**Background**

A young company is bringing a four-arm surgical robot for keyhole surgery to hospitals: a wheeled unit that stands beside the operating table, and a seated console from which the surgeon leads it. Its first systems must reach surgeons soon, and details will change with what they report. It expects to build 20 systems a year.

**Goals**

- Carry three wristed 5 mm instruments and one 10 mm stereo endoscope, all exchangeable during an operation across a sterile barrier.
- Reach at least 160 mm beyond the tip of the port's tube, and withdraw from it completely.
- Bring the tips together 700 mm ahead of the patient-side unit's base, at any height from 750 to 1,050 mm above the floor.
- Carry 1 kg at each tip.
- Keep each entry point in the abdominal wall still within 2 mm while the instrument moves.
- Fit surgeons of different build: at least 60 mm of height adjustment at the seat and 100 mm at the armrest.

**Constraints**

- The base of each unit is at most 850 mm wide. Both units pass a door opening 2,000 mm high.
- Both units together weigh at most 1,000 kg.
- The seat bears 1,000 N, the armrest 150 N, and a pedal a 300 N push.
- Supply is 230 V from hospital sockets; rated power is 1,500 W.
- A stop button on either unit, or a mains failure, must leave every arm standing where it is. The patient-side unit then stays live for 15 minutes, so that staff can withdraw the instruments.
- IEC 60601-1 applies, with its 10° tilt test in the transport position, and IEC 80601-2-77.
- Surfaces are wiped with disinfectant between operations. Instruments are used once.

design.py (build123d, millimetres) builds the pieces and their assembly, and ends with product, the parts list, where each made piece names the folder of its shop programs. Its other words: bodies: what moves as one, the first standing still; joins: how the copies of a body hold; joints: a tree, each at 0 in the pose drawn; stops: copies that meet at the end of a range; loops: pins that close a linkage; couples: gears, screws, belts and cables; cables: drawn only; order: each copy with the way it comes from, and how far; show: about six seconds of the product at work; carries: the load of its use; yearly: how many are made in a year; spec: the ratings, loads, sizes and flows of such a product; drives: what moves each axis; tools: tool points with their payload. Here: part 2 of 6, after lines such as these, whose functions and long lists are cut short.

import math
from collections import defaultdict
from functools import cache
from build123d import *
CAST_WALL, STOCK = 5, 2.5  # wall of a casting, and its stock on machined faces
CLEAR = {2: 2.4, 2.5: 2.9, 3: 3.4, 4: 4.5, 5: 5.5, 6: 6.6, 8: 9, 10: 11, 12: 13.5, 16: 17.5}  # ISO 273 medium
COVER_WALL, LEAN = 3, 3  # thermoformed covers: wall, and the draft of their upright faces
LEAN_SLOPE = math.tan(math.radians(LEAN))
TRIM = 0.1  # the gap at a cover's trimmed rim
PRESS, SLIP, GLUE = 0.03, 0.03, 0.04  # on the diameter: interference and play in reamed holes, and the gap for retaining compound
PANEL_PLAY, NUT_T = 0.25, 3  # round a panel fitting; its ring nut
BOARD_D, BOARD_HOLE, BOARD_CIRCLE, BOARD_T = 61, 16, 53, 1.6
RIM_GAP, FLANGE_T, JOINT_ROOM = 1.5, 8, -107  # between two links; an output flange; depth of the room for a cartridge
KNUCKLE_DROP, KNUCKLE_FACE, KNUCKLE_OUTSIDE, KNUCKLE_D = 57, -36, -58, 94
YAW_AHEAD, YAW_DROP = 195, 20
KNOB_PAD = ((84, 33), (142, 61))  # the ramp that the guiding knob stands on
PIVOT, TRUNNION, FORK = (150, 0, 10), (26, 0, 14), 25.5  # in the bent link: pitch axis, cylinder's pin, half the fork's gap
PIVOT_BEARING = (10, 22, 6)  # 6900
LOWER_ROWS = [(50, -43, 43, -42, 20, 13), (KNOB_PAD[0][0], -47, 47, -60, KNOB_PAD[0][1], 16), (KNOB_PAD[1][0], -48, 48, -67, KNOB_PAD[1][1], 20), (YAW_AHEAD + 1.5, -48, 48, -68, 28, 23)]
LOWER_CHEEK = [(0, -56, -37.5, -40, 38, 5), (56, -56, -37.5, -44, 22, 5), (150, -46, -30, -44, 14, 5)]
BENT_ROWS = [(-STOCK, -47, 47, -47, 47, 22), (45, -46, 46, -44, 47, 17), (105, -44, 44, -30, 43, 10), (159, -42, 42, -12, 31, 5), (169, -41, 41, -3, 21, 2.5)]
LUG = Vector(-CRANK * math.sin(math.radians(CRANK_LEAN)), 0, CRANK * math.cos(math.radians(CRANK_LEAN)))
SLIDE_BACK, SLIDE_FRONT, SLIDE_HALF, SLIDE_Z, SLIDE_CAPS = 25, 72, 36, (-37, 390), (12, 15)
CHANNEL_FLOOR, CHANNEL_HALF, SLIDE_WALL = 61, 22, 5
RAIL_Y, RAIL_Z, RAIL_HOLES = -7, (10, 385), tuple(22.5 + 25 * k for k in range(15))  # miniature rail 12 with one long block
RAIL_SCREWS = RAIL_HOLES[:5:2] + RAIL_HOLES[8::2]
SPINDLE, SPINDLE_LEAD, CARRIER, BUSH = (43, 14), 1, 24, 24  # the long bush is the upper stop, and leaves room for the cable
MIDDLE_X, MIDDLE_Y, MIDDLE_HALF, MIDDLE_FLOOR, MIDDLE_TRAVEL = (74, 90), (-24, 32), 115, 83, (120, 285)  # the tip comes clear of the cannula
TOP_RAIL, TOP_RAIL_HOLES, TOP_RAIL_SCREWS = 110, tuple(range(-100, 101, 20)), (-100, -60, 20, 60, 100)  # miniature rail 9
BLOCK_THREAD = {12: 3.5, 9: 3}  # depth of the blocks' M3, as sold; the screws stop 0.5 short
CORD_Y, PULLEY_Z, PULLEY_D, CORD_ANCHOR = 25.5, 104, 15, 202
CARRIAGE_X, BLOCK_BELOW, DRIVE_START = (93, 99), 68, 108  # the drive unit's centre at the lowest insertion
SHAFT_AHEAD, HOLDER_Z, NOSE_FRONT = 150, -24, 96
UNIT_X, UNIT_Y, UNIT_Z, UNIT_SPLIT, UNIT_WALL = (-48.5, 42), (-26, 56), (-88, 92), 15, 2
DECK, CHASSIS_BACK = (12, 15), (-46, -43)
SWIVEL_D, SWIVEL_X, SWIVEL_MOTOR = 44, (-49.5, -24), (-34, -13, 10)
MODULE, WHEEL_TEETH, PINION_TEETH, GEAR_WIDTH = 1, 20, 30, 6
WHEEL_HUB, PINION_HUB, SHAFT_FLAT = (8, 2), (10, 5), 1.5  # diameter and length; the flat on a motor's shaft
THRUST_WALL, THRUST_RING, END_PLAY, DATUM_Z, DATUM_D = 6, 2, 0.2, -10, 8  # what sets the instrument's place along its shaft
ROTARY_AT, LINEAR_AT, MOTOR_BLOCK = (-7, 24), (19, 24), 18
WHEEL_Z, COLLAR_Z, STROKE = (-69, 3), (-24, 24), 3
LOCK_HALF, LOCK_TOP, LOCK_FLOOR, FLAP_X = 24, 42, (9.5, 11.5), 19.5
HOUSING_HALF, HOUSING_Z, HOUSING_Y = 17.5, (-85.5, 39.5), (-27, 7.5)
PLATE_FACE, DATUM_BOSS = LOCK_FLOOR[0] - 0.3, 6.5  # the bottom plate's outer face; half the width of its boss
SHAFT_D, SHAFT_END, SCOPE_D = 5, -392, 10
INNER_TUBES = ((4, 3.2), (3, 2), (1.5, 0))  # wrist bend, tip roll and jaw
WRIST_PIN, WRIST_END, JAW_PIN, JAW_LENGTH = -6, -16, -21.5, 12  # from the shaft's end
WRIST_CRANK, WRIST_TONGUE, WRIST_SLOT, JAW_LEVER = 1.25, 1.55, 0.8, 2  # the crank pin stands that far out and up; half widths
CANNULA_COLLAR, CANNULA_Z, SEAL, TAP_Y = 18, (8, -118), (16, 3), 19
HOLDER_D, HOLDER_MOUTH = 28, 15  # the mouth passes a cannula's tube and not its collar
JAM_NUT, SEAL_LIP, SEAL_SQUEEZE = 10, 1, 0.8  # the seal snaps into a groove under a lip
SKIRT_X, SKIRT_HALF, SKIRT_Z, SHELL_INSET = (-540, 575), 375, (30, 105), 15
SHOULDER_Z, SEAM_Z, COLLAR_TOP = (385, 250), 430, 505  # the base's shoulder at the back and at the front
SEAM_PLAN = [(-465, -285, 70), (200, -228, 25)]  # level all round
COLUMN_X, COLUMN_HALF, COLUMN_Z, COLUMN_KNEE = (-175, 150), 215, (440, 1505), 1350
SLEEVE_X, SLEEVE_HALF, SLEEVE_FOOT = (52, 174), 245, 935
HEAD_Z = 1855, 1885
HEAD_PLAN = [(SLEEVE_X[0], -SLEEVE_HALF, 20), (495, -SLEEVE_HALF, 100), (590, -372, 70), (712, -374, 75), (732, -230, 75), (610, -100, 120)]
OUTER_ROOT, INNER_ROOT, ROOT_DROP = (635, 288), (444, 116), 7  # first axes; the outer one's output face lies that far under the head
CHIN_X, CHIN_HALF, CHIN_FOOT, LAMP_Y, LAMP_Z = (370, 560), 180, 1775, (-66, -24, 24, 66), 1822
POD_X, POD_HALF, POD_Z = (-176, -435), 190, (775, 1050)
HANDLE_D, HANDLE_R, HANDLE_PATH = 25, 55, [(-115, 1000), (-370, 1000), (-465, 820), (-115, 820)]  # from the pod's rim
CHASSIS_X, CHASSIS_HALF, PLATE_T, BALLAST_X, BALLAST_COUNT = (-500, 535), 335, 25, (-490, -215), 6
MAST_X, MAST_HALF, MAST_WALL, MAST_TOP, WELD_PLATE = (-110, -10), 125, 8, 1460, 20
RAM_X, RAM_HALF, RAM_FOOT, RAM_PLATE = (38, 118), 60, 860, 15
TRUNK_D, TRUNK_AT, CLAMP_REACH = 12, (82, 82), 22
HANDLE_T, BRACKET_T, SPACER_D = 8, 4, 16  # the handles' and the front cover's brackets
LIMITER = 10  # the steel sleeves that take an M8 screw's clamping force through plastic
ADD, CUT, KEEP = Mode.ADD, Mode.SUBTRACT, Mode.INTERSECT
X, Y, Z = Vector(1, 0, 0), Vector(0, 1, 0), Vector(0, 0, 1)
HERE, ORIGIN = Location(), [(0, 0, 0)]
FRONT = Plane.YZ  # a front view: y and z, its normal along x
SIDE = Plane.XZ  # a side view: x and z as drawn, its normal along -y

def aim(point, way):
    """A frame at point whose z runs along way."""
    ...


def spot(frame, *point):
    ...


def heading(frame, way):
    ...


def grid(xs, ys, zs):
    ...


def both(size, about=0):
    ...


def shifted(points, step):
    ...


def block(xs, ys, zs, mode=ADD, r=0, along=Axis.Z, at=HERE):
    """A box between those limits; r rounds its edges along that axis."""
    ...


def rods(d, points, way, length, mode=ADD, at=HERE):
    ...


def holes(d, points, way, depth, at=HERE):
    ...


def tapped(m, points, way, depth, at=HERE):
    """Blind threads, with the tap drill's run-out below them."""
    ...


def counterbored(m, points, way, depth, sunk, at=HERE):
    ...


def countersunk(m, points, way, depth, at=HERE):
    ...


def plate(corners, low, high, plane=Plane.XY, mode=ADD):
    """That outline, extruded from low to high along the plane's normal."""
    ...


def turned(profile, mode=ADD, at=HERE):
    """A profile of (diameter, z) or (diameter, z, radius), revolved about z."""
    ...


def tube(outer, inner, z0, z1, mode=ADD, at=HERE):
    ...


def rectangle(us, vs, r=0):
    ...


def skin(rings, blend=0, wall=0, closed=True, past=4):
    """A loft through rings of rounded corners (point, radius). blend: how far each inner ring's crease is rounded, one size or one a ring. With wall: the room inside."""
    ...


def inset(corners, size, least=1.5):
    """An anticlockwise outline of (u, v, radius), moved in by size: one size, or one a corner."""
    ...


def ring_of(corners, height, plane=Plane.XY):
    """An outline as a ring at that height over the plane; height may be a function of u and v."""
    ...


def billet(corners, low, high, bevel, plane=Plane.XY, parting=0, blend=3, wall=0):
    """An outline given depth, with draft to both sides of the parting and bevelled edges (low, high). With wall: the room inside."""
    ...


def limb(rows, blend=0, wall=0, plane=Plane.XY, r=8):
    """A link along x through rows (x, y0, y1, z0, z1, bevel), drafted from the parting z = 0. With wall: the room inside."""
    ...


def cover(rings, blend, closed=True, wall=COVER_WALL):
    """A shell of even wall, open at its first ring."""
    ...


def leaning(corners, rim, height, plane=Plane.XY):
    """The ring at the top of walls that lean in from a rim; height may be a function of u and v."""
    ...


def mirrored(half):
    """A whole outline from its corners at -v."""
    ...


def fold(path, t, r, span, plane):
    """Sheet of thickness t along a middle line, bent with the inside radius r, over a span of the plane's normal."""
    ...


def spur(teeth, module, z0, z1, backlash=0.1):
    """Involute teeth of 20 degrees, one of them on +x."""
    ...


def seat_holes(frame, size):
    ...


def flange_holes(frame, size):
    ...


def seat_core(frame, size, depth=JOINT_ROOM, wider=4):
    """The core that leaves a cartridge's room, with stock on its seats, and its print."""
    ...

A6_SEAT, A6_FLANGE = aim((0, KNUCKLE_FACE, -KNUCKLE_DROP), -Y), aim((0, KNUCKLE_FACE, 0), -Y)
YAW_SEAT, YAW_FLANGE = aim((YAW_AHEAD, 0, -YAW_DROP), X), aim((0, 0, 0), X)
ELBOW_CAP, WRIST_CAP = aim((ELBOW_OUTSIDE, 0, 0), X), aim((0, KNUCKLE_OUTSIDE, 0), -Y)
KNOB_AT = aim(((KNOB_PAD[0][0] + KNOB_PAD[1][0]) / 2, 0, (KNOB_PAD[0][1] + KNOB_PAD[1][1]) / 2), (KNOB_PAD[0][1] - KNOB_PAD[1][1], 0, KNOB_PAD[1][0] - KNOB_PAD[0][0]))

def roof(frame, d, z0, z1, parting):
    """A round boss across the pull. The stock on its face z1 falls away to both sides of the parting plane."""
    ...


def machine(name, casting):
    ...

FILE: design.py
@cache
def lower_link_casting():
    thick = KNUCKLE_FACE - KNUCKLE_OUTSIDE
    with BuildPart() as outside:
        add(limb(LOWER_ROWS, (8, 8)))
        add(limb(LOWER_CHEEK, 10))
        turned([(0, 0.5), (68, 0.5), (84, 2.5), (86, thick - 6, 3), (76, thick - 0.5), (0, thick - 0.5)], at=A6_FLANGE)
        roof(A6_FLANGE, 70, 6, 0, Plane.XY)
        roof(WRIST_CAP, 77, -3, 0, Plane.XY)
    with BuildPart() as core:
        add(limb([*LOWER_ROWS[:2], (KNOB_PAD[1][0] + 4, *LOWER_ROWS[2][1:])], (8,), CAST_WALL + 1))
        seat_core(YAW_SEAT, 17, -70, 8)
        add(limb([(YAW_AHEAD + 3, -44, 44, -64, 24, 14), (YAW_AHEAD + 26, -44, 44, -64, 24, 14)]))  # core print
        add(limb([(25, -51, -43, -10, 10, 3), (54, -51, -43, -10, 10, 3), (74, -42, -26, -10, 10, 3)], plane=Plane.XY.offset(1)))  # cable way
    return outside.part, core.part


@cache
def make_lower_link():
    with BuildPart() as link:
        machine("lower link", lower_link_casting())
        seat_holes(YAW_SEAT, 17)
        flange_holes(A6_FLANGE, 17)
        holes(8, [(0, 0, 1)], -Z, 10, KNOB_AT)
    return link.part


@cache
def bent_link_casting():
    with BuildPart() as core:
        add(limb([(FLANGE_T - CAST_WALL, *BENT_ROWS[0][1:]), BENT_ROWS[1], (100, -44, 44, -31, 43, 10)], wall=CAST_WALL))
        for side in (Y, -Y):
            turned([(0, 0), (16, 0), (22, 20), (0, 20)], CUT, aim(Vector(TRUNNION) + side * FORK, side))
        add(limb([(84, -FORK - 1, FORK + 1, -56, 66, 3), (196, -FORK - 1, FORK + 1, -56, 66, 3)]))
        plate([(52, -3, 2), (86, 2 - FORK), (86, FORK - 2), (52, 3, 2)], 34, 60)  # the notch that the linkage shows in
        holes(56, [(FLANGE_T, 0, 0)], -X, 4)
        rods(52, [(FLANGE_T, 0, 0)], X, 6)
    return limb(BENT_ROWS, (14, 14, 4)), core.part


@cache
def make_bent_link():
    with BuildPart() as link:
        machine("bent link", bent_link_casting())
        flange_holes(YAW_FLANGE, 17)
        holes(PIVOT_BEARING[1] + SLIP, [Vector(PIVOT) - Y * 50], Y, 100)
        holes(6 - PRESS, [Vector(TRUNNION) - Y * 50], Y, 100)
    return link.part


@cache
def make_guiding_knob():
    with BuildPart() as knob:
        turned([(0, -8), (8, -8), (8, 0), (40, 0), (40, 3), (46, 4), (46, 12), (43, 14), (43, 24, 4), (0, 26)])
    return knob.part


@cache
def make_release_button():
    with BuildPart() as button:
        turned([(0, -14), (12, -14), (12, 0), (16, 0), (16, 2), (11, 2), (11, 5, 1), (0, 5)])
    return button.part


# ---- Pitch linkage
@cache
def make_pitch_cylinder():
    with BuildPart() as case:
        plate([(-9, -13, 5), (42, -13), (50, -10), (78, -10, 2), (78, 10, 2), (50, 10), (42, 13), (-9, 13, 5)], -23, 23, SIDE)
        rods(14, [(0, 0.2 - FORK, 0)], Y, 2 * FORK - 0.4)
        holes(6.04, [(0, -FORK, 0)], Y, 2 * FORK)
        holes(10.1, [(9, 0, 0)], X, 70)
    return case.part


@cache
def make_pitch_rod():
    with BuildPart() as rod:
        rods(10, ORIGIN, -X, 85)
        rods(13, [(0, -6.8, 0)], Y, 13.6)
        holes(6.04, [(0, -7, 0)], Y, 14)
    return rod.part


BRACKET_SCREWS, CABLE_ENTRY = grid(SLIDE_BACK - 7, both(16), (-21, 47)), (SLIDE_BACK - 7, 0, -20)


@cache
def make_pitch_bracket():
    foot = SLIDE_BACK - 7
    with BuildPart() as bracket:
        plate([(SLIDE_BACK, -27), (SLIDE_BACK, 53), (foot, 53), (foot, 39, 4.5), (-15, 35, 8), (-11, -11, 10), (foot, -13, 4.5), (foot, -27)], 0.5 - FORK, FORK - 0.5, SIDE)
        block((-20, foot), both(7), (-30, 60), CUT)
        holes(10 - PRESS, [(0, -30, 0)], Y, 60)
        holes(6 - PRESS, [LUG - Y * 30], Y, 60)
        holes(CLEAR[4], BRACKET_SCREWS, X, 7)
        holes(8, [CABLE_ENTRY], X, 7)
    return bracket.part


# ---- Telescope
def slide_plan(r=0):
    b, f, h = SLIDE_BACK, SLIDE_FRONT, SLIDE_HALF
    return [(f, h - 4, r), (f - 4, h, r), (b + 8, h, r), (b, h - 8, r), (b, 8 - h, r), (b + 8, -h, r), (f - 4, -h, r), (f, 4 - h, r)]


def slide_section():
    """The extrusion's outline and its hollow."""
    b, f, h, w = SLIDE_BACK + SLIDE_WALL, CHANNEL_FLOOR - SLIDE_WALL, SLIDE_HALF - SLIDE_WALL, CHANNEL_HALF
    return [*(p[:2] for p in slide_plan()), (SLIDE_FRONT, -w), (CHANNEL_FLOOR, -w), (CHANNEL_FLOOR, w), (SLIDE_FRONT, w)], [(f, -h), (b + 5, -h), (b, 5 - h), (b, h - 5), (b + 5, h), (f, h)]


MOUNT_Z = MIDDLE_TRAVEL[0] - CARRIER / 2 - 5, MIDDLE_TRAVEL[1] + CARRIER / 2 + BUSH - 5
MOUNT_SCREWS = (-5, 3)


def end_screws(z):
    return grid(63.5, both(29), z)


@cache
def make_slide():
    with BuildPart() as slide:
        for corners, mode in zip(slide_section(), (ADD, CUT)):
            plate(corners, *SLIDE_Z, mode=mode)
        block((CHANNEL_FLOOR - SLIDE_WALL, CHANNEL_FLOOR), both(4, SPINDLE[1]), (MOUNT_Z[0], SLIDE_Z[1] + 5), CUT, 3.5, Axis.X)  # slot for the nut's carrier
        holes(4, shifted(BRACKET_SCREWS, X * 7), X, SLIDE_WALL)
        holes(8, [Vector(CABLE_ENTRY) + X * 7], X, SLIDE_WALL)
        holes(CLEAR[3], grid(SLIDE_BACK, MOUNT_SCREWS, MOUNT_Z), X, SLIDE_WALL)
        holes(3, grid(CHANNEL_FLOOR, RAIL_Y, RAIL_SCREWS), -X, SLIDE_WALL)
        tapped(3, [(SLIDE_FRONT, CORD_Y, CORD_ANCHOR)], -X, 7)
        tapped(4, end_screws(SLIDE_Z[0]), Z, 11)
        tapped(4, end_screws(SLIDE_Z[1]), -Z, 11)
    return slide.part


@cache
def make_slide_cap():
    low, high = SLIDE_Z[1], SLIDE_Z[1] + SLIDE_CAPS[1]
    with BuildPart() as end:
        add(skin([ring_of(slide_plan(1), low), ring_of(slide_plan(1), high - 6), ring_of(inset(slide_plan(6), 4), high)]))
        block((CHANNEL_FLOOR, SLIDE_FRONT + 1), both(CHANNEL_HALF), (low, low + 5), CUT)
        counterbored(4, end_screws(high), -Z, SLIDE_CAPS[1], SLIDE_CAPS[1] - 4)
    return end.part


@cache
def make_slide_nose():
    low, high = SLIDE_Z[0] - SLIDE_CAPS[0], SLIDE_Z[0]
    with BuildPart() as nose:
        plate([*slide_plan(), (SLIDE_FRONT, -15, 3), (NOSE_FRONT, -15, 3), (NOSE_FRONT, 15, 3), (SLIDE_FRONT, 15, 3)], low, high)
        block((SLIDE_FRONT + 3, NOSE_FRONT), both(15), (high, HOLDER_Z + 13), r=3)
        counterbored(4, end_screws(low), Z, SLIDE_CAPS[0], SLIDE_CAPS[0] - 4)
        holes(10, [(NOSE_FRONT, 0, HOLDER_Z)], -X, NOSE_FRONT - SLIDE_FRONT - 3)
    return nose.part


@cache
def make_cannula_holder():
    """z runs from the cannula's axis toward the slide. It goes sideways over the tube of a cannula that is in place, then up onto its collar."""
    reach = SHAFT_AHEAD - NOSE_FRONT
    with BuildPart() as holder:
        turned([(0, -14), (HOLDER_D - 4, -14), (HOLDER_D, -12), (HOLDER_D, 12), (12, 15), (12, reach - 14), (10, reach - 13), (10, reach + 15), (9, reach + 15.5), (0, reach + 15.5)])
        holes(CANNULA_COLLAR, [(-HOLDER_D / 2, 0, 0)], X, HOLDER_D)
        block(both(HOLDER_D), (0, HOLDER_D), both(HOLDER_MOUTH / 2), CUT)
        holes(4, [(0, 0, -14)], Z, 9)
    return holder.part


@cache
def make_holder_nut():
    """Locks the holder, once the cannula is set in line with the shaft; two holes take a pin spanner."""
    with BuildPart() as nut:
        turned([(10, 0), (26, 0), (28, 1), (28, JAM_NUT - 1), (26, JAM_NUT), (10, JAM_NUT)])
        for side in (Y, -Y):
            holes(4, [side * 14 + Z * JAM_NUT / 2], -side, 4)
    return nut.part


@cache
def make_clamp_screw():
    with BuildPart() as screw:
        turned([(0, 0), (4, 0), (4, 9), (11, 9), (11, 12.5), (10, 13), (0, 13)])
    return screw.part


@cache
def make_cannula(shaft):
    """Gas goes from the port down the ring round the shaft; the last 4 mm guide it."""
    (top, tip), guide, bore, collar = CANNULA_Z, shaft + 0.5, shaft + 1.2, CANNULA_COLLAR - 0.2
    with BuildPart() as cannula:
        turned([(bore, top), (20, top, 1.5), (22, HOLDER_Z + 19, 3), (collar, HOLDER_Z + HOLDER_D / 2 + 0.5), (collar, HOLDER_Z - 12), (bore + 3.4, HOLDER_Z - 17), (bore + 3.4, tip + 14), (guide + 1.4, tip), (guide, tip), (guide, tip + 4), (bore, tip + 6)])
        holes(SEAL[0] - 1.4, [(0, 0, top)], -Z, SEAL_LIP)
        holes(SEAL[0] + 0.3, [(0, 0, top - SEAL_LIP)], -Z, SEAL[1] - SEAL_SQUEEZE)
        rods(7, [(0, 8, 0)], Y, 6)
        holes(2.5, ORIGIN, Y, 14)
        holes(4.1, [(0, 14, 0)], -Y, 4)
    return cannula.part


@cache
def make_stopcock():
    with BuildPart() as body:
        rods(4, [(0, 10 - TAP_Y, 0)], Y, 18)
        rods(8, [(0, 0, -5)], Z, 9)
        holes(5, [(0, 0, -5)], Z, 9)
        holes(2.5, [(0, 10 - TAP_Y, 0)], Y, 18)
    return body.part


@cache
def make_stopcock_plug():
    """Open while its lever lies along the port."""
    with BuildPart() as plug:
        rods(5, [(0, 0, -5)], Z, 9)
        block(both(1.5), (-4, 8), (4, 7), r=1)
        holes(2.5, [(0, -3, 0)], Y, 6)
    return plug.part


@cache
def make_small_rail(width, height, z0, z1, places):
    with BuildPart() as rail:
        block((0, height), both(width / 2), (z0, z1))
        counterbored(3, grid(height, 0, places), -X, height, 3.5)
    return rail.part


def block_screws(width, x):
    return grid(x, both({12: 10, 9: 7.5}[width]), both({12: 10, 9: 8}[width]))


@cache
def make_small_block(width, rail_height, height):
    half, length = {12: (13.5, 45), 9: (10, 39)}[width]
    with BuildPart() as runner:
        block((2.5, height), both(half), both(length / 2))
        block((0, rail_height + 0.05), both(width / 2 + 0.05), both(length), CUT)
        holes(3, block_screws(width, height), -X, BLOCK_THREAD[width])
    return runner.part


@cache
def make_spindle_motor():
    with BuildPart() as motor:
        turned([(0, -85), (22, -85), (22, -5), (14 - GLUE, -5), (14 - GLUE, 5), (6.1, 5), (6.1, -5), (0, -5)])
    return motor.part


@cache
def make_spindle():
    with BuildPart() as screw:
        rods(6, [(0, 0, -4.9)], Z, MOUNT_Z[1] - MOUNT_Z[0] + 9)
    return screw.part


@cache
def make_spindle_mount():
    with BuildPart() as mount:
        block((SLIDE_BACK + SLIDE_WALL, 54), (-10, 25), both(5))
        holes(14, [(*SPINDLE, -5)], Z, 10)
        tapped(3, grid(SLIDE_BACK + SLIDE_WALL, MOUNT_SCREWS, 0), X, 7)
    return mount.part


CARRIER_SCREWS = grid(MIDDLE_X[0], SPINDLE[1], both(7))


@cache
def make_nut_carrier():
    x, y = SPINDLE
    with BuildPart() as carrier:
        plate([(x - 10, y - 10), (x + 10, y - 10), (x + 10, y - 3, 3), (MIDDLE_X[0], y - 3), (MIDDLE_X[0], y + 3), (x + 10, y + 3, 3), (x + 10, y + 10), (x - 10, y + 10)], *both(CARRIER / 2))
        holes(12, [(x, y, -CARRIER / 2)], Z, CARRIER)
        tapped(3, CARRIER_SCREWS, -X, 7)
    return carrier.part


@cache
def make_middle_section():
    (back, front), end = MIDDLE_X, MIDDLE_HALF
    with BuildPart() as middle:
        block(MIDDLE_X, MIDDLE_Y, both(end), r=5, along=Axis.X)
        block((MIDDLE_FLOOR, front), both(13.5, RAIL_Y), both(end), CUT)
        for xs in ((back, back + 2), (front - 2, front)):  # ways for the cord and its anchors
            block(xs, both(3.5, CORD_Y), both(end), CUT)
        for side in (1, -1):
            block(MIDDLE_X, both(2.75, CORD_Y), (side * (PULLEY_Z - 12), side * (end + 5)), CUT, 2.6, Axis.X)
        block((back, back + 5), both(3, SPINDLE[1]), (14, end + 5), CUT, 2.9, Axis.X)  # way for the drive unit's cable
        holes(4 - PRESS, grid((back + front) / 2, MIDDLE_Y[1], both(PULLEY_Z)), -Y, 15)
        counterbored(3, shifted(block_screws(12, MIDDLE_FLOOR), Y * RAIL_Y), -X, MIDDLE_FLOOR - back, 4)
        counterbored(3, shifted(CARRIER_SCREWS, X * (front - back)), -X, front - back, front - back - 5)
        holes(3, grid(MIDDLE_FLOOR, RAIL_Y, TOP_RAIL_SCREWS), -X, MIDDLE_FLOOR - back)
    return middle.part


def swivel_screws(x):
    return grid(x, both(7), both(7))


@cache
def make_carriage():
    """In the drive unit's frame."""
    back, front = (x - SHAFT_AHEAD for x in CARRIAGE_X)
    with BuildPart() as carriage:
        block((back, front), MIDDLE_Y, (-BLOCK_BELOW - 22, 26), r=6, along=Axis.X)
        counterbored(3, shifted(block_screws(9, front), Vector(0, RAIL_Y, -BLOCK_BELOW)), -X, front - back, 2.5)
        counterbored(3, swivel_screws(back), X, front - back, 3)
        holes(3, [(back, CORD_Y, -BLOCK_BELOW)], X, front - back)
    return carriage.part


# ---- Drive unit
CHASSIS_SCREWS = grid(CHASSIS_BACK[0], (-12, 4), -30) + grid(CHASSIS_BACK[0], (1, 8), 30)
SHELL_SCREWS = grid(both(34), DECK[1], (-77, 80))
UNIT_BUTTONS, UNIT_PLUGS = grid(both(20), UNIT_Y[0], 62), grid(both(21), -8, UNIT_Z[1])
BOARD_Y = 42
BOARD_SCREWS = grid(-33, BOARD_Y, both(50))
ROTARY_FRAMES = [Pos(*ROTARY_AT, z) for z in WHEEL_Z]
LINEAR_FRAMES = [Pos(*LINEAR_AT, z) * Rot(0, turn, 0) for z, turn in zip(COLLAR_Z, (180, 0))]
MOTOR_SCREWS = grid(0, -MOTOR_BLOCK / 2, (13, 35))


@cache
def make_swivel_case():
    with BuildPart() as case:
        rods(SWIVEL_D, [(SWIVEL_X[0], 0, 0)], X, SWIVEL_X[1] - SWIVEL_X[0])
        block((SWIVEL_X[0], CHASSIS_BACK[0]), (-18, 13), both(35), r=5, along=Axis.X)
        rods(18, [SWIVEL_MOTOR], Z, 44)
        holes(3, CHASSIS_SCREWS, -X, 3.5)
        holes(28.1, [(SWIVEL_X[0], 0, 0)], X, 8)
    return case.part


@cache
def make_swivel_output():
    face = CARRIAGE_X[1] - SHAFT_AHEAD
    with BuildPart() as disc:
        rods(28, [(face, 0, 0)], X, 9.4)
        holes(3, swivel_screws(face), X, 6)
    return disc.part


@cache
def make_drive_chassis():
    ends = UNIT_Z[0] + 5, UNIT_Z[1] - 6
    with BuildPart() as chassis:
        block(CHASSIS_BACK, (-23.5, 26), both(40))
        block((CHASSIS_BACK[0], 38.5), DECK, ends, r=5, along=Axis.Y)
        holes(SWIVEL_D + 0.4, [(CHASSIS_BACK[0], 0, 0)], X, 3)
        block(CHASSIS_BACK, (-24, -3.5), (-10, 40), CUT)  # lets the swivel's motor by
        countersunk(4, [(0, DECK[1], DATUM_Z)], -Y, 3)
        block((CHASSIS_BACK[1], SWIVEL_X[1] + 0.5), DECK, both(22), CUT, 3, Axis.Y)
        for z in WHEEL_Z:
            block(both(14, ROTARY_AT[0]), DECK, both(5, z), CUT, 3, Axis.Y)
        for z in COLLAR_Z:
            block((-7, 23), DECK, both(STROKE + 2, z), CUT, 3, Axis.Y)
        for frame in ROTARY_FRAMES + LINEAR_FRAMES:
            countersunk(3, shifted(MOTOR_SCREWS, -3 * Y), Y, 3, frame)
        holes(CLEAR[3], SHELL_SCREWS, -Y, 3)
        holes(3, [(p.X, DECK[1], p.Z) for p in BOARD_SCREWS], -Y, 3)
        holes(CLEAR[3], CHASSIS_SCREWS, X, 3)
    return chassis.part


@cache
def make_datum_post():
    """Stands on the deck and reaches through the lock: the instrument seats on its shoulder, and its spigot takes the forks' forces."""
    seat = DECK[0] - PLATE_FACE
    with BuildPart() as post:
        turned([(4, 0), (11, 0), (11, seat), (DATUM_D - SLIP, seat), (DATUM_D - SLIP, seat + 3.3), (DATUM_D - 1.5, seat + 4), (4, seat + 4)])
    return post.part


@cache
def make_small_motor(bore, depth):
    """Gearmotor or linear actuator, its output toward -z."""
    with BuildPart() as motor:
        block(both(MOTOR_BLOCK / 2), both(MOTOR_BLOCK / 2), (6 if bore == 4 else 10, 39), r=2)
        rods(16, [(0, 0, 39)], Z, 19)
        holes(bore + 0.1, ORIGIN, Z, depth)
        holes(3, MOTOR_SCREWS, Y, 3.6)
    return motor.part


@cache
def make_motor_shaft():
    end = -GEAR_WIDTH / 2 - PINION_HUB[1]
    with BuildPart() as shaft:
        rods(4, [(0, 0, end)], Z, 14 - end)
        block((SHAFT_FLAT, 2), both(2), (end, 2), CUT)
    return shaft.part


@cache
def make_actuator_rod():
    with BuildPart() as rod:
        rods(10, [(0, 0, 1.5)], Z, 20)
        holes(5, [(0, 0, 1.5)], Z, 9)
    return rod.part


PINION_SCREW_Z = (GEAR_WIDTH + PINION_HUB[1]) / 2


@cache
def make_gear(teeth, shaft, hub):
    with BuildPart() as gear:
        spur(teeth, MODULE, *both(GEAR_WIDTH / 2))
        rods(hub[0], [(0, 0, GEAR_WIDTH / 2)], Z, hub[1])
        holes(shaft + SLIP, [(0, 0, -GEAR_WIDTH)], Z, 3 * GEAR_WIDTH)
        if hub == PINION_HUB:
            holes(3, [(0, 0, PINION_SCREW_Z)], X, hub[0])
    return gear.part


@cache
def make_drive_fork():
    """An instrument's collar drops into it, and turns in it."""
    x, y = LINEAR_AT
    with BuildPart() as fork:
        plate([(-5.8, -3, 1), (-3.15, -3), (-3.15, 3.15, 3), (3.15, 3.15, 3), (3.15, -3), (5.8, -3, 1), (5.8, 4, 2), (8.4, 7, 1), (8.4, 9.8, 2), (x + 7, y - 6, 3), (x + 7, y + 7, 5), (x - 7, y + 7, 5), (x - 7, 21, 2), (2.5, 14.4), (-5.8, 5, 2)], -1.5, 1.5)
        holes(CLEAR[5], [(x, y, -2)], Z, 4)
    return fork.part


@cache
def make_standoff():
    with BuildPart() as post:
        with BuildSketch():
            RegularPolygon(2.75, 6, major_radius=False)
        extrude(amount=BOARD_Y - DECK[1])
        rods(3, ORIGIN, -Z, 3)
        holes(3, [(0, 0, BOARD_Y - DECK[1])], -Z, 7)
    return post.part


DRIVE_BOARD, DRIVE_BOARD_AT = ((-38, 28), (-60, 60)), aim((0, BOARD_Y, 0), Y)


@cache
def make_drive_board():
    with BuildPart() as board:
        plate(rectangle(*DRIVE_BOARD), 0, BOARD_T)
        holes(3.2, [(p.X, -p.Z, 0) for p in BOARD_SCREWS], Z, BOARD_T)
    return board.part


def unit_body(wall=0):
    side = [(UNIT_X[0], UNIT_Z[0], 8), (UNIT_X[1], UNIT_Z[0], 12), (UNIT_X[1], UNIT_Z[1], 12), (UNIT_X[0], UNIT_Z[1], 8)]
    levels = [(-UNIT_Y[1] + wall, 11 - 0.6 * wall), (11 + 0.4 * wall - UNIT_Y[1], 0), (-UNIT_Y[0] - 4 - 0.4 * wall, 0), (-UNIT_Y[0] - wall, 4 - 0.6 * wall)]
    return skin([ring_of(inset(side, wall + b), h, SIDE) for h, b in levels], (4, 0))


def unit_shell(ys):
    add(unit_body())
    add(unit_body(UNIT_WALL), mode=CUT)
    block((-60, 60), ys, both(100), KEEP)
    block((-60, CHASSIS_BACK[1] + 0.3), (-23.8, 26.3), both(40.3), CUT)


@cache
def make_near_shell():
    with BuildPart() as shell:
        unit_shell((UNIT_Y[0], UNIT_SPLIT))
        rods(8, shifted(SHELL_SCREWS, -3 * Y), -Y, DECK[0] - UNIT_Y[0] - 1)
        holes(2.3, shifted(SHELL_SCREWS, -3 * Y), -Y, 10)
        block(both(LOCK_HALF + 0.3), (-30, LOCK_FLOOR[1] + 0.3), (UNIT_Z[0] - 1, LOCK_TOP + 0.3), CUT)
        block(both(LOCK_HALF + 3), (-30, -22), both(2.3, UNIT_Z[0] + 8), CUT)  # grooves for the lock's guide pins
        holes(10 + PANEL_PLAY, UNIT_BUTTONS, Y, 4)
        holes(8 + PANEL_PLAY, UNIT_PLUGS, -Z, 4)
    return shell.part


@cache
def make_far_shell():
    with BuildPart() as shell:
        unit_shell((UNIT_SPLIT, UNIT_Y[1]))
        with BuildPart():
            rods(9, SHELL_SCREWS, Y, UNIT_Y[1])
            add(unit_body(UNIT_WALL / 2), mode=KEEP)
        holes(CLEAR[3], SHELL_SCREWS, Y, 4)
        holes(6.2, shifted(SHELL_SCREWS, 3 * Y), Y, UNIT_Y[1])
    return shell.part


@cache
def make_unit_button():
    with BuildPart() as button:
        block(both(6), both(9), (0, 3), r=2)
        rods(10, ORIGIN, -Z, 10)
    return button.part


@cache
def make_unit_plug():
    with BuildPart() as plug:
        turned([(0, -8), (8, -8), (8, 0), (11, 0), (11, 14), (8, 16), (6, 36), (0, 36)])
    return plug.part


# ---- Sterile lock and instrument
LATCH_Z, LATCH_Y, TONGUE_Z = both(15, -32), UNIT_Y[0] + 1, (-64, 30)
THRUST_Z = both(THRUST_WALL / 2, WHEEL_Z[0] + GEAR_WIDTH / 2 + WHEEL_HUB[1] + END_PLAY / 2 + THRUST_WALL / 2)


@cache
def make_sterile_lock():
    face, low = UNIT_Y[0], UNIT_Z[0]
    with BuildPart() as lock:
        block(both(LOCK_HALF), (face, LOCK_FLOOR[1]), (low, LOCK_TOP))
        block(both(LOCK_HALF + 4), (face - 2, face), (low, LOCK_TOP + 4), r=5, along=Axis.Y)  # the rim that the drape is welded to
        rods(4, [(-LOCK_HALF - 2.5, face + 1, low + 8)], X, 2 * LOCK_HALF + 5)  # guide pins
        block(both(LOCK_HALF - 2), (face - 2, LOCK_FLOOR[0]), (low + 2, LOCK_TOP - 2), CUT)
        block(both(6), (face - 2, 6), (low, low + 2), CUT)
        for zs in ((low + 8, -40), (-34, LOCK_TOP - 6)):
            block((-18, 17), LOCK_FLOOR, zs, CUT)
        block(both(LOCK_HALF), (LATCH_Y, LATCH_Y + 4), LATCH_Z, CUT)
        catch = face + UNIT_WALL + 0.1
        for z in TONGUE_Z:  # barbed tongues: a finger bends them in, but not while an instrument stands behind them
            block(both(LOCK_HALF), (catch - 1.2, catch), both(9.2, z), CUT)
            for side in (1, -1):
                block(both(LOCK_HALF), (catch, 6), (z + side * 8, z + side * 9.2), CUT)
                plate([(side * LOCK_HALF, catch), (side * (LOCK_HALF + 1.1), catch), (side * LOCK_HALF, catch + 3.4)], *both(8, z))
        holes(2.3, grid(both(FLAP_X), 7.9, low), Z, LOCK_TOP - low)
    return lock.part


@cache
def make_lock_flap():
    """Stands open while an instrument is in the lock."""
    half = (LOCK_TOP - UNIT_Z[0]) / 2 - 2.3
    with BuildPart() as flap:
        block(both(0.8), (-17, 0), both(half))
        rods(2, [(0, 0, -half - 0.8)], Z, 2 * half + 1.6)
    return flap.part


def housing_body():
    block(both(HOUSING_HALF), HOUSING_Y, HOUSING_Z)
    block(both(LOCK_HALF - 2.3), (HOUSING_Y[0] - 3, -12), HOUSING_Z, r=3, along=Axis.Y)


def tenons(play, mode):
    """They locate the bottom plate on the housing."""
    for p in grid(both(10), HOUSING_Y[1], (WHEEL_Z[0] - 11, COLLAR_Z[1] + 11.25)):
        block(both(4.5 + play, p.X), (p.Y - 3 - 4 * play, p.Y), both(2.25 + play, p.Z), mode)


@cache
def make_instrument_housing():
    with BuildPart() as housing:
        housing_body()
        block(both(13), (HOUSING_Y[0] - 3, HOUSING_Y[0] - 2), (-6, 28), CUT, 3, Axis.Y)  # tag recess
        lower, upper = (z - GEAR_WIDTH / 2 - 0.2 for z in WHEEL_Z)
        rooms = [(lower, THRUST_Z[0]), (THRUST_Z[1], COLLAR_Z[0] - 11), (upper, WHEEL_Z[1] + 6.2), *(both(STROKE + 4, z) for z in COLLAR_Z)]  # the tip's wheel floats as the wrist bends
        for zs in rooms:
            block(both(HOUSING_HALF - 2), (-24, HOUSING_Y[1]), zs, CUT)
        for d, top in ((SHAFT_D, THRUST_Z[1]), (INNER_TUBES[0][0], COLLAR_Z[0]), (INNER_TUBES[1][0], COLLAR_Z[1])):
            holes(d + 0.3, [(0, 0, HOUSING_Z[0])], Z, top - HOUSING_Z[0])
            block(both(d / 2 + 0.15), (0, HOUSING_Y[1]), (HOUSING_Z[0], top), CUT)  # the welded members drop in from the side
        block(both(DATUM_BOSS + 0.15), (1.5, HOUSING_Y[1]), (COLLAR_Z[0], WHEEL_Z[1]), CUT)
        for side in (1, -1):
            block((side * HOUSING_HALF, side * LOCK_HALF), (HOUSING_Y[0] - 3, -12), LATCH_Z, CUT)
        tenons(0.15, CUT)
    return housing.part


@cache
def make_bottom_plate():
    """Its ribs close the shaft's bearings, and its boss seats on the datum post."""
    with BuildPart() as bottom:
        block(both(HOUSING_HALF), (HOUSING_Y[1], PLATE_FACE), HOUSING_Z)
        tenons(0, ADD)
        for z in WHEEL_Z + COLLAR_Z:
            block(both(14 if z in WHEEL_Z else 9), (HOUSING_Y[1], PLATE_FACE), both(5.5, z), CUT)
        for zs in ((HOUSING_Z[0], WHEEL_Z[0] - 5.5), (WHEEL_Z[0] + 5.5, THRUST_Z[1] - 0.3)):
            block(both(SHAFT_D / 2), (SHAFT_D / 2 + 0.15, HOUSING_Y[1]), zs)
        block(both(DATUM_BOSS), (1.8, HOUSING_Y[1]), both(DATUM_BOSS, DATUM_Z))
        holes(DATUM_D, [(0, PLATE_FACE, DATUM_Z)], -Y, 4.5)
    return bottom.part


@cache
def make_release_clip():
    """A leaf, rooted deep in the lock. Its free end is pinched 2 mm inward, and the barb lets go."""
    top, root, inner, outer = HOUSING_Y[0] - 3.5, -12, LOCK_HALF - 3.5, LOCK_HALF - 2.3
    with BuildPart() as clip:
        plate([(HOUSING_HALF, -20), (HOUSING_HALF + 0.9, -20), (HOUSING_HALF + 0.9, root, 0.8), (inner, root, 0.8), (inner, top), (15, top), (15, top - 2.5, 1), (outer, top - 2.5, 1),
               (outer, LATCH_Y + 0.1), (outer + 1.1, LATCH_Y + 0.1), (outer, LATCH_Y + 3.6), (outer, root + 2.4), (HOUSING_HALF, root + 2.4)], -14.7, 14.7)
    return clip.part


@cache
def make_thin_tube(outer, inner, z0, z1):
    with BuildPart() as length:
        tube(outer, inner, z0, z1)
    return length.part


@cache
def make_collar(member):
    bore = member + 0.05
    with BuildPart() as collar:
        turned([(bore, -4), (10, -4), (10, -1.55), (5.9, -1.55), (5.9, 1.55), (10, 1.55), (10, 4), (bore, 4)])
    return collar.part


# The wrist's pieces stand in one frame, with z = 0 at the shaft's end
@cache
def make_wrist_clevis():
    with BuildPart() as clevis:
        turned([(2.5, 2), (SHAFT_D - 0.84, 2), (SHAFT_D - 0.84, 0), (SHAFT_D, 0), (SHAFT_D, WRIST_PIN - 1.8), (2.5, WRIST_PIN - 1.8)])
        block(both(3), both(WRIST_TONGUE + 0.05), (WRIST_PIN + 3.4, WRIST_PIN - 2), CUT)
        block((0, 3), both(WRIST_SLOT), (WRIST_PIN, 2), CUT)  # way for the push wire
        holes(1, [(0, -3, WRIST_PIN)], Y, 6)
    return clevis.part


WRIST_BLANK = [(1.5, WRIST_PIN + 2.3), (4.2, WRIST_PIN + 2.3), (SHAFT_D, WRIST_PIN + 1.7), (SHAFT_D, WRIST_END), (3, WRIST_END), (3, WRIST_END + 4.5), (1.5, WRIST_END + 4.5)]


@cache
def make_wrist_link():
    """It hangs on two stub pins, so that the flexible shaft can pass between its cheeks."""
    with BuildPart() as link:
        turned(WRIST_BLANK)
        for side in (1, -1):
            block(both(3), (side * WRIST_TONGUE, side * 3), (WRIST_PIN + 3, WRIST_PIN - 3.4), CUT)
        block(both(3), both(WRIST_SLOT), (WRIST_PIN + 3, WRIST_PIN - 2.6), CUT)
        holes(1.05, [(0, -3, WRIST_PIN), (WRIST_CRANK, -3, WRIST_PIN + WRIST_CRANK)], Y, 6)
        holes(1, [(1.4, -3, WRIST_END + 2)], Y, 6)
    return link.part


@cache
def make_tip_head():
    """The flexible shaft ends on its top; the jaw's rope goes on through its bore."""
    with BuildPart() as head:
        turned([(0.8, WRIST_END + 4), (2.95, WRIST_END + 4), (2.95, WRIST_END + 2.55), (1.7, WRIST_END + 2.55), (1.7, WRIST_END + 1.45), (2.95, WRIST_END + 1.45), (2.95, WRIST_END - 0.05),
                (SHAFT_D, WRIST_END - 0.05), (SHAFT_D, JAW_PIN - 1.8), (0.8, JAW_PIN - 1.8)])
        block(both(3), both(1.3), (JAW_PIN + 3.6, JAW_PIN - 2), CUT)
        holes(1, [(0, -3, JAW_PIN)], Y, 6)
    return head.part


@cache
def make_jaw():
    with BuildPart() as jaw:
        plate([(-1.8, 1.8, 1.7), (-1.8, -2.6), (0.03, -2.6), (0.03, -JAW_LENGTH), (1, -JAW_LENGTH, 0.5), (1.8, -3), (1.8, 1.8, 1.7)], 0.03, 1.25, SIDE)
        plate([(0.03, -4), (0.03, -JAW_LENGTH), (1, -JAW_LENGTH, 0.5), (1.8 - 0.8 / (JAW_LENGTH - 3), -4)], -1.25, 0.03, SIDE)
        holes(1.15, [(0, -2, 0)], Y, 4)
    return jaw.part


@cache
def make_camera_head():
    with BuildPart() as head:
        housing_body()
        block(both(LOCK_HALF - 1.4), (LATCH_Y + 0.1, LATCH_Y + 3), both(14, sum(LATCH_Z) / 2))  # its own sprung barbs
        add(billet(rectangle(both(34), (-70, 100), 16), 2 - UNIT_Y[0] + 1.5, 58, (2, 9), SIDE, 36))
        block(both(HOUSING_HALF - 2), (-14, HOUSING_Y[1]), both(GEAR_WIDTH / 2 + 0.2, WHEEL_Z[0]), CUT)
        for z in COLLAR_Z:
            block(both(9), (-8, HOUSING_Y[1]), both(STROKE + 4, z), CUT)
        rods(2 * DATUM_BOSS, [(0, HOUSING_Y[1], DATUM_Z)], Y, PLATE_FACE - HOUSING_Y[1])
        holes(DATUM_D, [(0, PLATE_FACE, DATUM_Z)], -Y, 4.5)
        holes(SCOPE_D + 0.1, [(0, 0, HOUSING_Z[0])], Z, 30)
    return head.part


@cache
def make_endoscope():
    with BuildPart() as scope:
        rods(SCOPE_D, [(0, 0, WHEEL_Z[0] + 12)], -Z, WHEEL_Z[0] + 24 - SHAFT_END)
        spur(WHEEL_TEETH, MODULE, *both(GEAR_WIDTH / 2, WHEEL_Z[0]))
    return scope.part


# ---- Covers of the cart
SKIRT_PLAN = rectangle(SKIRT_X, both(SKIRT_HALF), 58)
SHELL_PLAN = inset(SKIRT_PLAN, SHELL_INSET)
COLUMN_PLAN = rectangle((COLUMN_X[0] - 6, COLUMN_X[1] + 6), both(COLUMN_HALF + 6), 22)


def between(x, xs, values):
    return values[0] + (values[1] - values[0]) * (x - xs[0]) / (xs[1] - xs[0])


def upright_cover(xs, half, zs, crown):
    """Rings of a U that opens toward xs[0]; it is formed longer and trimmed."""
    rim, face = rectangle(both(half), (zs[0] - 45, zs[1] + 45), 20), xs[1] - crown
    return [ring_of(rim, xs[0], FRONT), leaning(rim, xs[0], face, FRONT), ring_of(rectangle(both(half / 2), (zs[0] - 10, zs[1] + 10), 10), xs[1], FRONT)]


def head_rings():
    plan, rim = mirrored(HEAD_PLAN), HEAD_Z[1] + TRIM
    eaves = leaning(plan, rim, lambda x, y: between(x, (45, 735), (1944, 1986)))
    eaves = [(p + X * (85 if p.X < 100 else 0), r) for p, r in eaves]
    return [ring_of(plan, rim), eaves, *(ring_of(inset([(p.X, p.Y, r) for p, r in eaves], size, 10), lambda x, y: between(x, (160, 700), (1960, 2008))) for size in (30, 46))]


def rear_cover_rings():
    rim, (back, _), slim = rectangle(both(COLUMN_HALF), (COLUMN_Z[0] - 45, COLUMN_Z[1]), 20), COLUMN_X, COLUMN_HALF - 7.5
    return [ring_of(rim, -2, FRONT), ring_of(rectangle(both(slim), (COLUMN_Z[0] - 37, COLUMN_KNEE + 10), 20), back + 20, FRONT), ring_of(rectangle(both(slim - 16), (COLUMN_Z[0] - 21, COLUMN_KNEE - 25), 12), back, FRONT)]


POD_RIM = rectangle(both(POD_HALF), POD_Z, 22)

# Thermoformed covers: rings, blend, and whether the last ring is closed
COVERS = {
    "skirt": ([ring_of(SKIRT_PLAN, SKIRT_Z[0]), leaning(SKIRT_PLAN, SKIRT_Z[0], SKIRT_Z[1] - 9), *(ring_of(inset(SKIRT_PLAN, size), SKIRT_Z[1]) for size in (12, 24))], 5, True),
    "base shell": ([ring_of(SHELL_PLAN, SKIRT_Z[1] + TRIM), leaning(SHELL_PLAN, SKIRT_Z[1], lambda x, y: between(x, SKIRT_X, SHOULDER_Z)), ring_of(mirrored(SEAM_PLAN), SEAM_Z - TRIM)], 18, False),
    "base collar": ([ring_of(mirrored(SEAM_PLAN), SEAM_Z + 0.7 * TRIM), ring_of(inset(COLUMN_PLAN, -3), lambda x, y: between(x, COLUMN_X, (486, 455))), ring_of(COLUMN_PLAN, COLLAR_TOP)], 14, False),
    "column front": (upright_cover((0, COLUMN_X[1]), COLUMN_HALF, COLUMN_Z, 6), 12, True),
    "column rear": (rear_cover_rings(), 10, True),
    "sleeve": (upright_cover(SLEEVE_X, SLEEVE_HALF, (SLEEVE_FOOT, HEAD_Z[0]), 9), 10, True),
    "head cover": (head_rings(), (14, 7), True),
    "handle pod": ([ring_of(POD_RIM, POD_X[0], FRONT), leaning(POD_RIM, POD_X[0], POD_X[1] + 45, FRONT),
                    *(ring_of(inset(rectangle(both(POD_HALF - 45), (POD_Z[0] + 60, POD_Z[1] - 70), 20), size, 8), POD_X[1], FRONT) for size in (0, 25))], 25, True),
}


def on_wall(point, outward, down, depth=COVER_WALL):
    """A frame on a cover's inner face: x goes out through the wall, z away from what the block is screwed to."""
    return Plane(Vector(point) - Vector(outward) * depth, outward, down).location


def side_wall(rim_x, half, way, side):
    """A frame on the outer face of a U's side wall, at its rim: x runs along the wall, z out of it."""
    along = Vector(way * math.cos(math.radians(LEAN)), -side * math.sin(math.radians(LEAN)))
    return Plane((rim_x, side * half, 0), along, along.cross(Z) * (-side * way)).location


def wall_points(rim_x, half, way, side, run, heights, out=0):
    wall = side_wall(rim_x, half, way, side)
    return [spot(wall, run, 0, out) + Z * z for z in heights], heading(wall, Z)


BLOCK, LEAN_WALL = 20, COVER_WALL / math.cos(math.radians(LEAN))
SHELL_BLOCKS = [on_wall((x, side * (SKIRT_HALF - SHELL_INSET), SKIRT_Z[1]), Y * side, Z, LEAN_WALL) for x in (-400, 435) for side in (1, -1)]
HEAD_BLOCKS = [on_wall((x, side * SLEEVE_HALF, HEAD_Z[1]), Y * side, Z, LEAN_WALL) for x in (215, 330) for side in (1, -1)]
SLEEVE_BLOCKS = [on_wall(p, -normal, -Z, -BLOCK - COVER_WALL) for side in (1, -1) for run in (45, 85) for (p,), normal in [wall_points(SLEEVE_X[0], SLEEVE_HALF, 1, side, run, [HEAD_Z[0]])]]
BRACKET_Z, REAR_SCREWS, POD_SCREWS = (1120, 1290), grid(MAST_X[0], both(80), (600, 1210)), grid(MAST_X[0], both(80), (860, 960))
SKIRT_SCREWS = grid((-250, 20, 290), both(CHASSIS_HALF - 12), SKIRT_Z[1])
REAR_SOCKETS = [Vector(SHELL_PLAN[0][0] + 200 * LEAN_SLOPE, y, SKIRT_Z[1] + 200) for y in (-60, 60)]
REAR_WAY = Vector(-math.cos(math.radians(LEAN)), 0, math.sin(math.radians(LEAN)))
STOP_AT, STOP_WAY = Vector(POD_X[0] - 170, 0, POD_Z[1] - 170 * LEAN_SLOPE), Vector(-math.sin(math.radians(LEAN)), 0, math.cos(math.radians(LEAN)))
HANDLE_RUN, HANDLE_Z = 150, (HANDLE_PATH[0][1], HANDLE_PATH[-1][1])


def block_screws_at(frames, z=0):
    return [spot(frame, -BLOCK / 2, 0, z) for frame in frames]


@cache
def make_cover_block(height):
    """Bonded into a cover, by its leaning face, its straight face or its end."""
    with BuildPart() as boss:
        plate([(-BLOCK, 0), (0, 0), (-height * LEAN_SLOPE, height), (-BLOCK, height)], *both(BLOCK / 2), SIDE)
        tapped(5, [(-BLOCK / 2, 0, 0)], Z, 12)
    return boss.part


@cache
def make_cover(name):
    with BuildPart() as shell:
        cover(*COVERS[name])
    return shell.part


@cache
def make_skirt():
    with BuildPart() as shell:
        cover(*COVERS["skirt"])
        plate(rectangle((CHASSIS_X[0] + 25, CHASSIS_X[1] - 25), both(CHASSIS_HALF - 28), 30), SKIRT_Z[1] - 5, SKIRT_Z[1], mode=CUT)
        holes(CLEAR[5], [*SKIRT_SCREWS, *block_screws_at(SHELL_BLOCKS)], -Z, COVER_WALL)
    return shell.part


@cache
def make_base_shell():
    with BuildPart() as shell:
        cover(*COVERS["base shell"])
        holes(24 + PANEL_PLAY, shifted(REAR_SOCKETS, REAR_WAY), -REAR_WAY, 6)
    return shell.part


@cache
def make_column_front():
    with BuildPart() as shell:
        cover(*COVERS["column front"])
        block(both(500), both(500), COLUMN_Z, KEEP)
        for side in (1, -1):
            points, normal = wall_points(0, COLUMN_HALF, 1, side, 80, BRACKET_Z, 1)
            holes(CLEAR[4], points, -normal, 5)
    return shell.part


@cache
def make_column_rear():
    with BuildPart() as shell:
        cover(*COVERS["column rear"])
        block(both(500), both(500), (COLUMN_Z[0], 2000), KEEP)
        holes(LIMITER + 0.3, REAR_SCREWS, -X, 70)
        holes(21, POD_SCREWS, -X, 70)  # the handles' posts pass through
        holes(10, [(MAST_X[0], 0, 910)], -X, 70)
    return shell.part


@cache
def make_sleeve():
    with BuildPart() as shell:
        cover(*COVERS["sleeve"])
        block(both(500), both(500), (SLEEVE_FOOT, HEAD_Z[0] - TRIM), KEEP)
    return shell.part


@cache
def make_handle_pod():
    with BuildPart() as shell:
        cover(*COVERS["handle pod"])
        holes(22.3, [STOP_AT + STOP_WAY], -STOP_WAY, 6)
        for side in (1, -1):
            points, normal = wall_points(POD_X[0], POD_HALF, -1, side, HANDLE_RUN, HANDLE_Z, 1)
            holes(SPACER_D + 0.5, points, -normal, 5)
    return shell.part


def u_path(back, rim_x, half, way, t, run):
    """The middle line of a U-bracket whose legs lie against a cover's side walls."""
    corner, tip = (wall_points(rim_x, half, way, 1, r, [0], -COVER_WALL - t / 2)[0][0] for r in (0, run))
    y = between(back, (corner.X, tip.X), (corner.Y, tip.Y))
    return [(tip.X, -tip.Y), (back, -y), (back, y), (tip.X, tip.Y)]


def cover_bracket_path():
    """Cranked, so that only its legs' ends lie against the front cover."""
    half = [(MAST_X[0] - BRACKET_T / 2, 150), *u_path(20, 0, COLUMN_HALF, 1, BRACKET_T, 110)[2:]]
    return [*((x, -y) for x, y in half[::-1]), *half]


# Bent sheet: middle line, thickness, inside radius, span and plane
SHEETS = {
    "cover bracket": (cover_bracket_path(), BRACKET_T, 4, both(15), Plane.XY),
    "handle bracket": (u_path(COLUMN_X[0] - HANDLE_T / 2, POD_X[0], POD_HALF, -1, HANDLE_T, HANDLE_RUN + 20), HANDLE_T, 10, (HANDLE_Z[1] - 13, HANDLE_Z[0] + 13), Plane.XY),
}
BRACKET_BOLTS = grid(MAST_X[0], both(50), 0)


@cache
def make_cover_bracket():
    with BuildPart() as bracket:
        fold(*SHEETS["cover bracket"])
        holes(CLEAR[6], BRACKET_BOLTS, -X, BRACKET_T)
        for side in (1, -1):
            points, normal = wall_points(0, COLUMN_HALF, 1, side, 80, [0], -2)
            holes(4, points, -normal, 6)
    return bracket.part


@cache
def make_handle_bracket():
    with BuildPart() as bracket:
        fold(*SHEETS["handle bracket"])
        holes(CLEAR[8], POD_SCREWS, -X, 80)
        holes(10, [(MAST_X[0], 0, 910)], -X, 80)
        for side in (1, -1):
            points, normal = wall_points(POD_X[0], POD_HALF, -1, side, HANDLE_RUN, HANDLE_Z)
            holes(8, points, -normal, 13)
    return bracket.part


@cache
def make_handle():
    with BuildPart() as handle:
        with BuildLine(SIDE) as path:
            FilletPolyline(*HANDLE_PATH, radius=HANDLE_R)
        with BuildSketch(Plane(path.wire() @ 0, z_dir=path.wire() % 0)):
            Circle(HANDLE_D / 2)
            Circle(HANDLE_D / 2 - 2, mode=CUT)
        sweep(path=path.wire())
        holes(CLEAR[8], grid(-HANDLE_RUN, -HANDLE_D, HANDLE_Z), Y, 2 * HANDLE_D)
    return handle.part


@cache
def make_handle_plug():
    """Shuts the tube, and fills it where the screw clamps."""
    with BuildPart() as plug:
        turned([(0, -50), (HANDLE_D - 5.1, -50), (HANDLE_D - 4.1, -49.5), (HANDLE_D - 4.1, 0), (HANDLE_D - 0.4, 0), (HANDLE_D - 0.4, 3), (HANDLE_D - 4.4, 5), (0, 5)])
        holes(CLEAR[8], [(0, -HANDLE_D, -HANDLE_RUN - HANDLE_PATH[0][0])], Y, 2 * HANDLE_D)
    return plug.part


CHIN_SCREWS = grid((CHIN_X[0] + 20, CHIN_X[1] - 30), 0, HEAD_Z[0])
LAMP_FACE = CHIN_X[1] - 5


@cache
def make_chin():
    plan = rectangle(CHIN_X, both(CHIN_HALF), 68)
    with BuildPart() as shell:
        add(skin([ring_of(plan, HEAD_Z[0]), ring_of(plan, CHIN_FOOT + 5), ring_of(inset(plan, 5), CHIN_FOOT)]))
        with BuildPart(mode=CUT):
            plate(inset(plan, 2.5), CHIN_FOOT + 6, HEAD_Z[0])
            block((LAMP_FACE - 4, CHIN_X[1]), both(100), (CHIN_FOOT, HEAD_Z[0]), CUT)
            rods(14, CHIN_SCREWS, -Z, 80, CUT)
        block((LAMP_FACE, CHIN_X[1]), both(92), both(21, LAMP_Z), CUT, 15, Axis.X)
        holes(20 + PANEL_PLAY, grid(LAMP_FACE, LAMP_Y, LAMP_Z), -X, 5)
        holes(112, grid(INNER_ROOT[0], both(INNER_ROOT[1]), CHIN_FOOT), Z, 7)
        counterbored(5, shifted(CHIN_SCREWS, Z * (CHIN_FOOT - HEAD_Z[0])), Z, 80, 74)
    with BuildPart() as chin:  # its length along x
        add(Rot(0, 0, 90) * shell.part)
    return chin.part


@cache
def make_lamp_panel():
    with BuildPart() as panel:
        block((0, 2), both(91.7), both(20.7), r=14.7, along=Axis.X)
        holes(20.4, grid(0, LAMP_Y, 0), X, 2)
    return panel.part


@cache
def make_panel_fitting(d, collar, high, deep):
    """A lamp, socket or switch: its collar stands on the panel, its body passes a round hole."""
    with BuildPart() as fitting:
        turned([(0, -deep), (d, -deep), (d, 0), (collar, 0), (collar, high), (d - 4, high), (d - 6, high - 2), (0, high - 2)])
    return fitting.part


@cache
def make_stop_button():
    with BuildPart() as button:
        turned([(0, -40), (22, -40), (22, 0), (30, 0), (30, 8), (20, 8), (20, 14), (38, 14), (38, 22, 5), (0, 25)])
    return button.part


# ---- Chassis, mast and lift
CART_CASTORS = grid((-400, 435), both(250), SKIRT_Z[1])


def castor_screws(z):
    return grid(both(40), both(30), z)


@cache
def make_castor_plate():
    with BuildPart() as top:
        block(both(50), both(43), (-4, 0), r=8)
        rods(56, [(0, 0, -4)], -Z, 6)
        holes(CLEAR[8], castor_screws(0), -Z, 4)
        holes(20.1, [(0, 0, -2)], -Z, 8)
    return top.part


def castor_axle(height):
    """Wheel diameter, and its centre."""
    d = 80 if height == SKIRT_Z[1] else 70
    return d, Vector(-28, 0, d / 2 - height)


@cache
def make_castor_fork(height):
    _, axle = castor_axle(height)
    with BuildPart() as fork:
        plate([(24, -10.2), (-26, -10.2), (axle.X - 14, axle.Z - 12, 10), (axle.X + 14, axle.Z - 12, 10)], -22, 22, SIDE)
        block(both(60), both(18.2), (-16, -height), CUT)
        rods(20, [(0, 0, -10.2)], Z, 8.1)
        rods(12, [axle - Y * 20], Y, 40)
    return fork.part


@cache
def make_castor_wheel(height):
    d, axle = castor_axle(height)
    with BuildPart() as wheel:
        turned([(12.1, -18), (d, -18, 4), (d, 18, 4), (12.1, 18)], at=aim(axle, Y))
    return wheel.part


@cache
def make_earth_lug():
    with BuildPart() as lug:
        block((-5, 10), both(5), (0, 1), r=2)
        rods(5, [(10, 0, 2.5)], X, 8)
        holes(5.3, ORIGIN, Z, 1)
    return lug.part


@cache
def make_grommet(d):
    """For a hole in 8 mm plate."""
    with BuildPart() as grommet:
        turned([(d - 5, -11), (d, -11), (d + 1.8, -9), (d + 1.8, -8), (d, -8), (d, 0), (d + 6, 0), (d + 6, 3), (d - 5, 3)])
    return grommet.part


CLAMP_SCREWS = grid(both(13), 0, 0)
TRUNK_CLAMPS = aim((sum(MAST_X) / 2, MAST_HALF, 950), Y), aim((TRUNK_AT[0], RAM_HALF, 1000), Y)


@cache
def make_cable_clamp():
    with BuildPart() as clamp:
        block(both(20), both(12), (0, CLAMP_REACH + 10), r=4)
        holes(TRUNK_D, [(0, -12, CLAMP_REACH)], Y, 24)
        holes(CLEAR[5], CLAMP_SCREWS, Z, CLAMP_REACH + 10)
    return clamp.part


def case_screws(length, z=0):
    return grid(both(length / 2 + 9), 0, z)


@cache
def make_case(length, width, height):
    """A bought electrical unit with two ears."""
    with BuildPart() as case:
        block(both(length / 2), both(width / 2), (0, height), r=4)
        block(both(length / 2 + 17), both(width / 2 - 10), (0, 2))
        holes(CLEAR[5], case_screws(length), Z, 2)
    return case.part
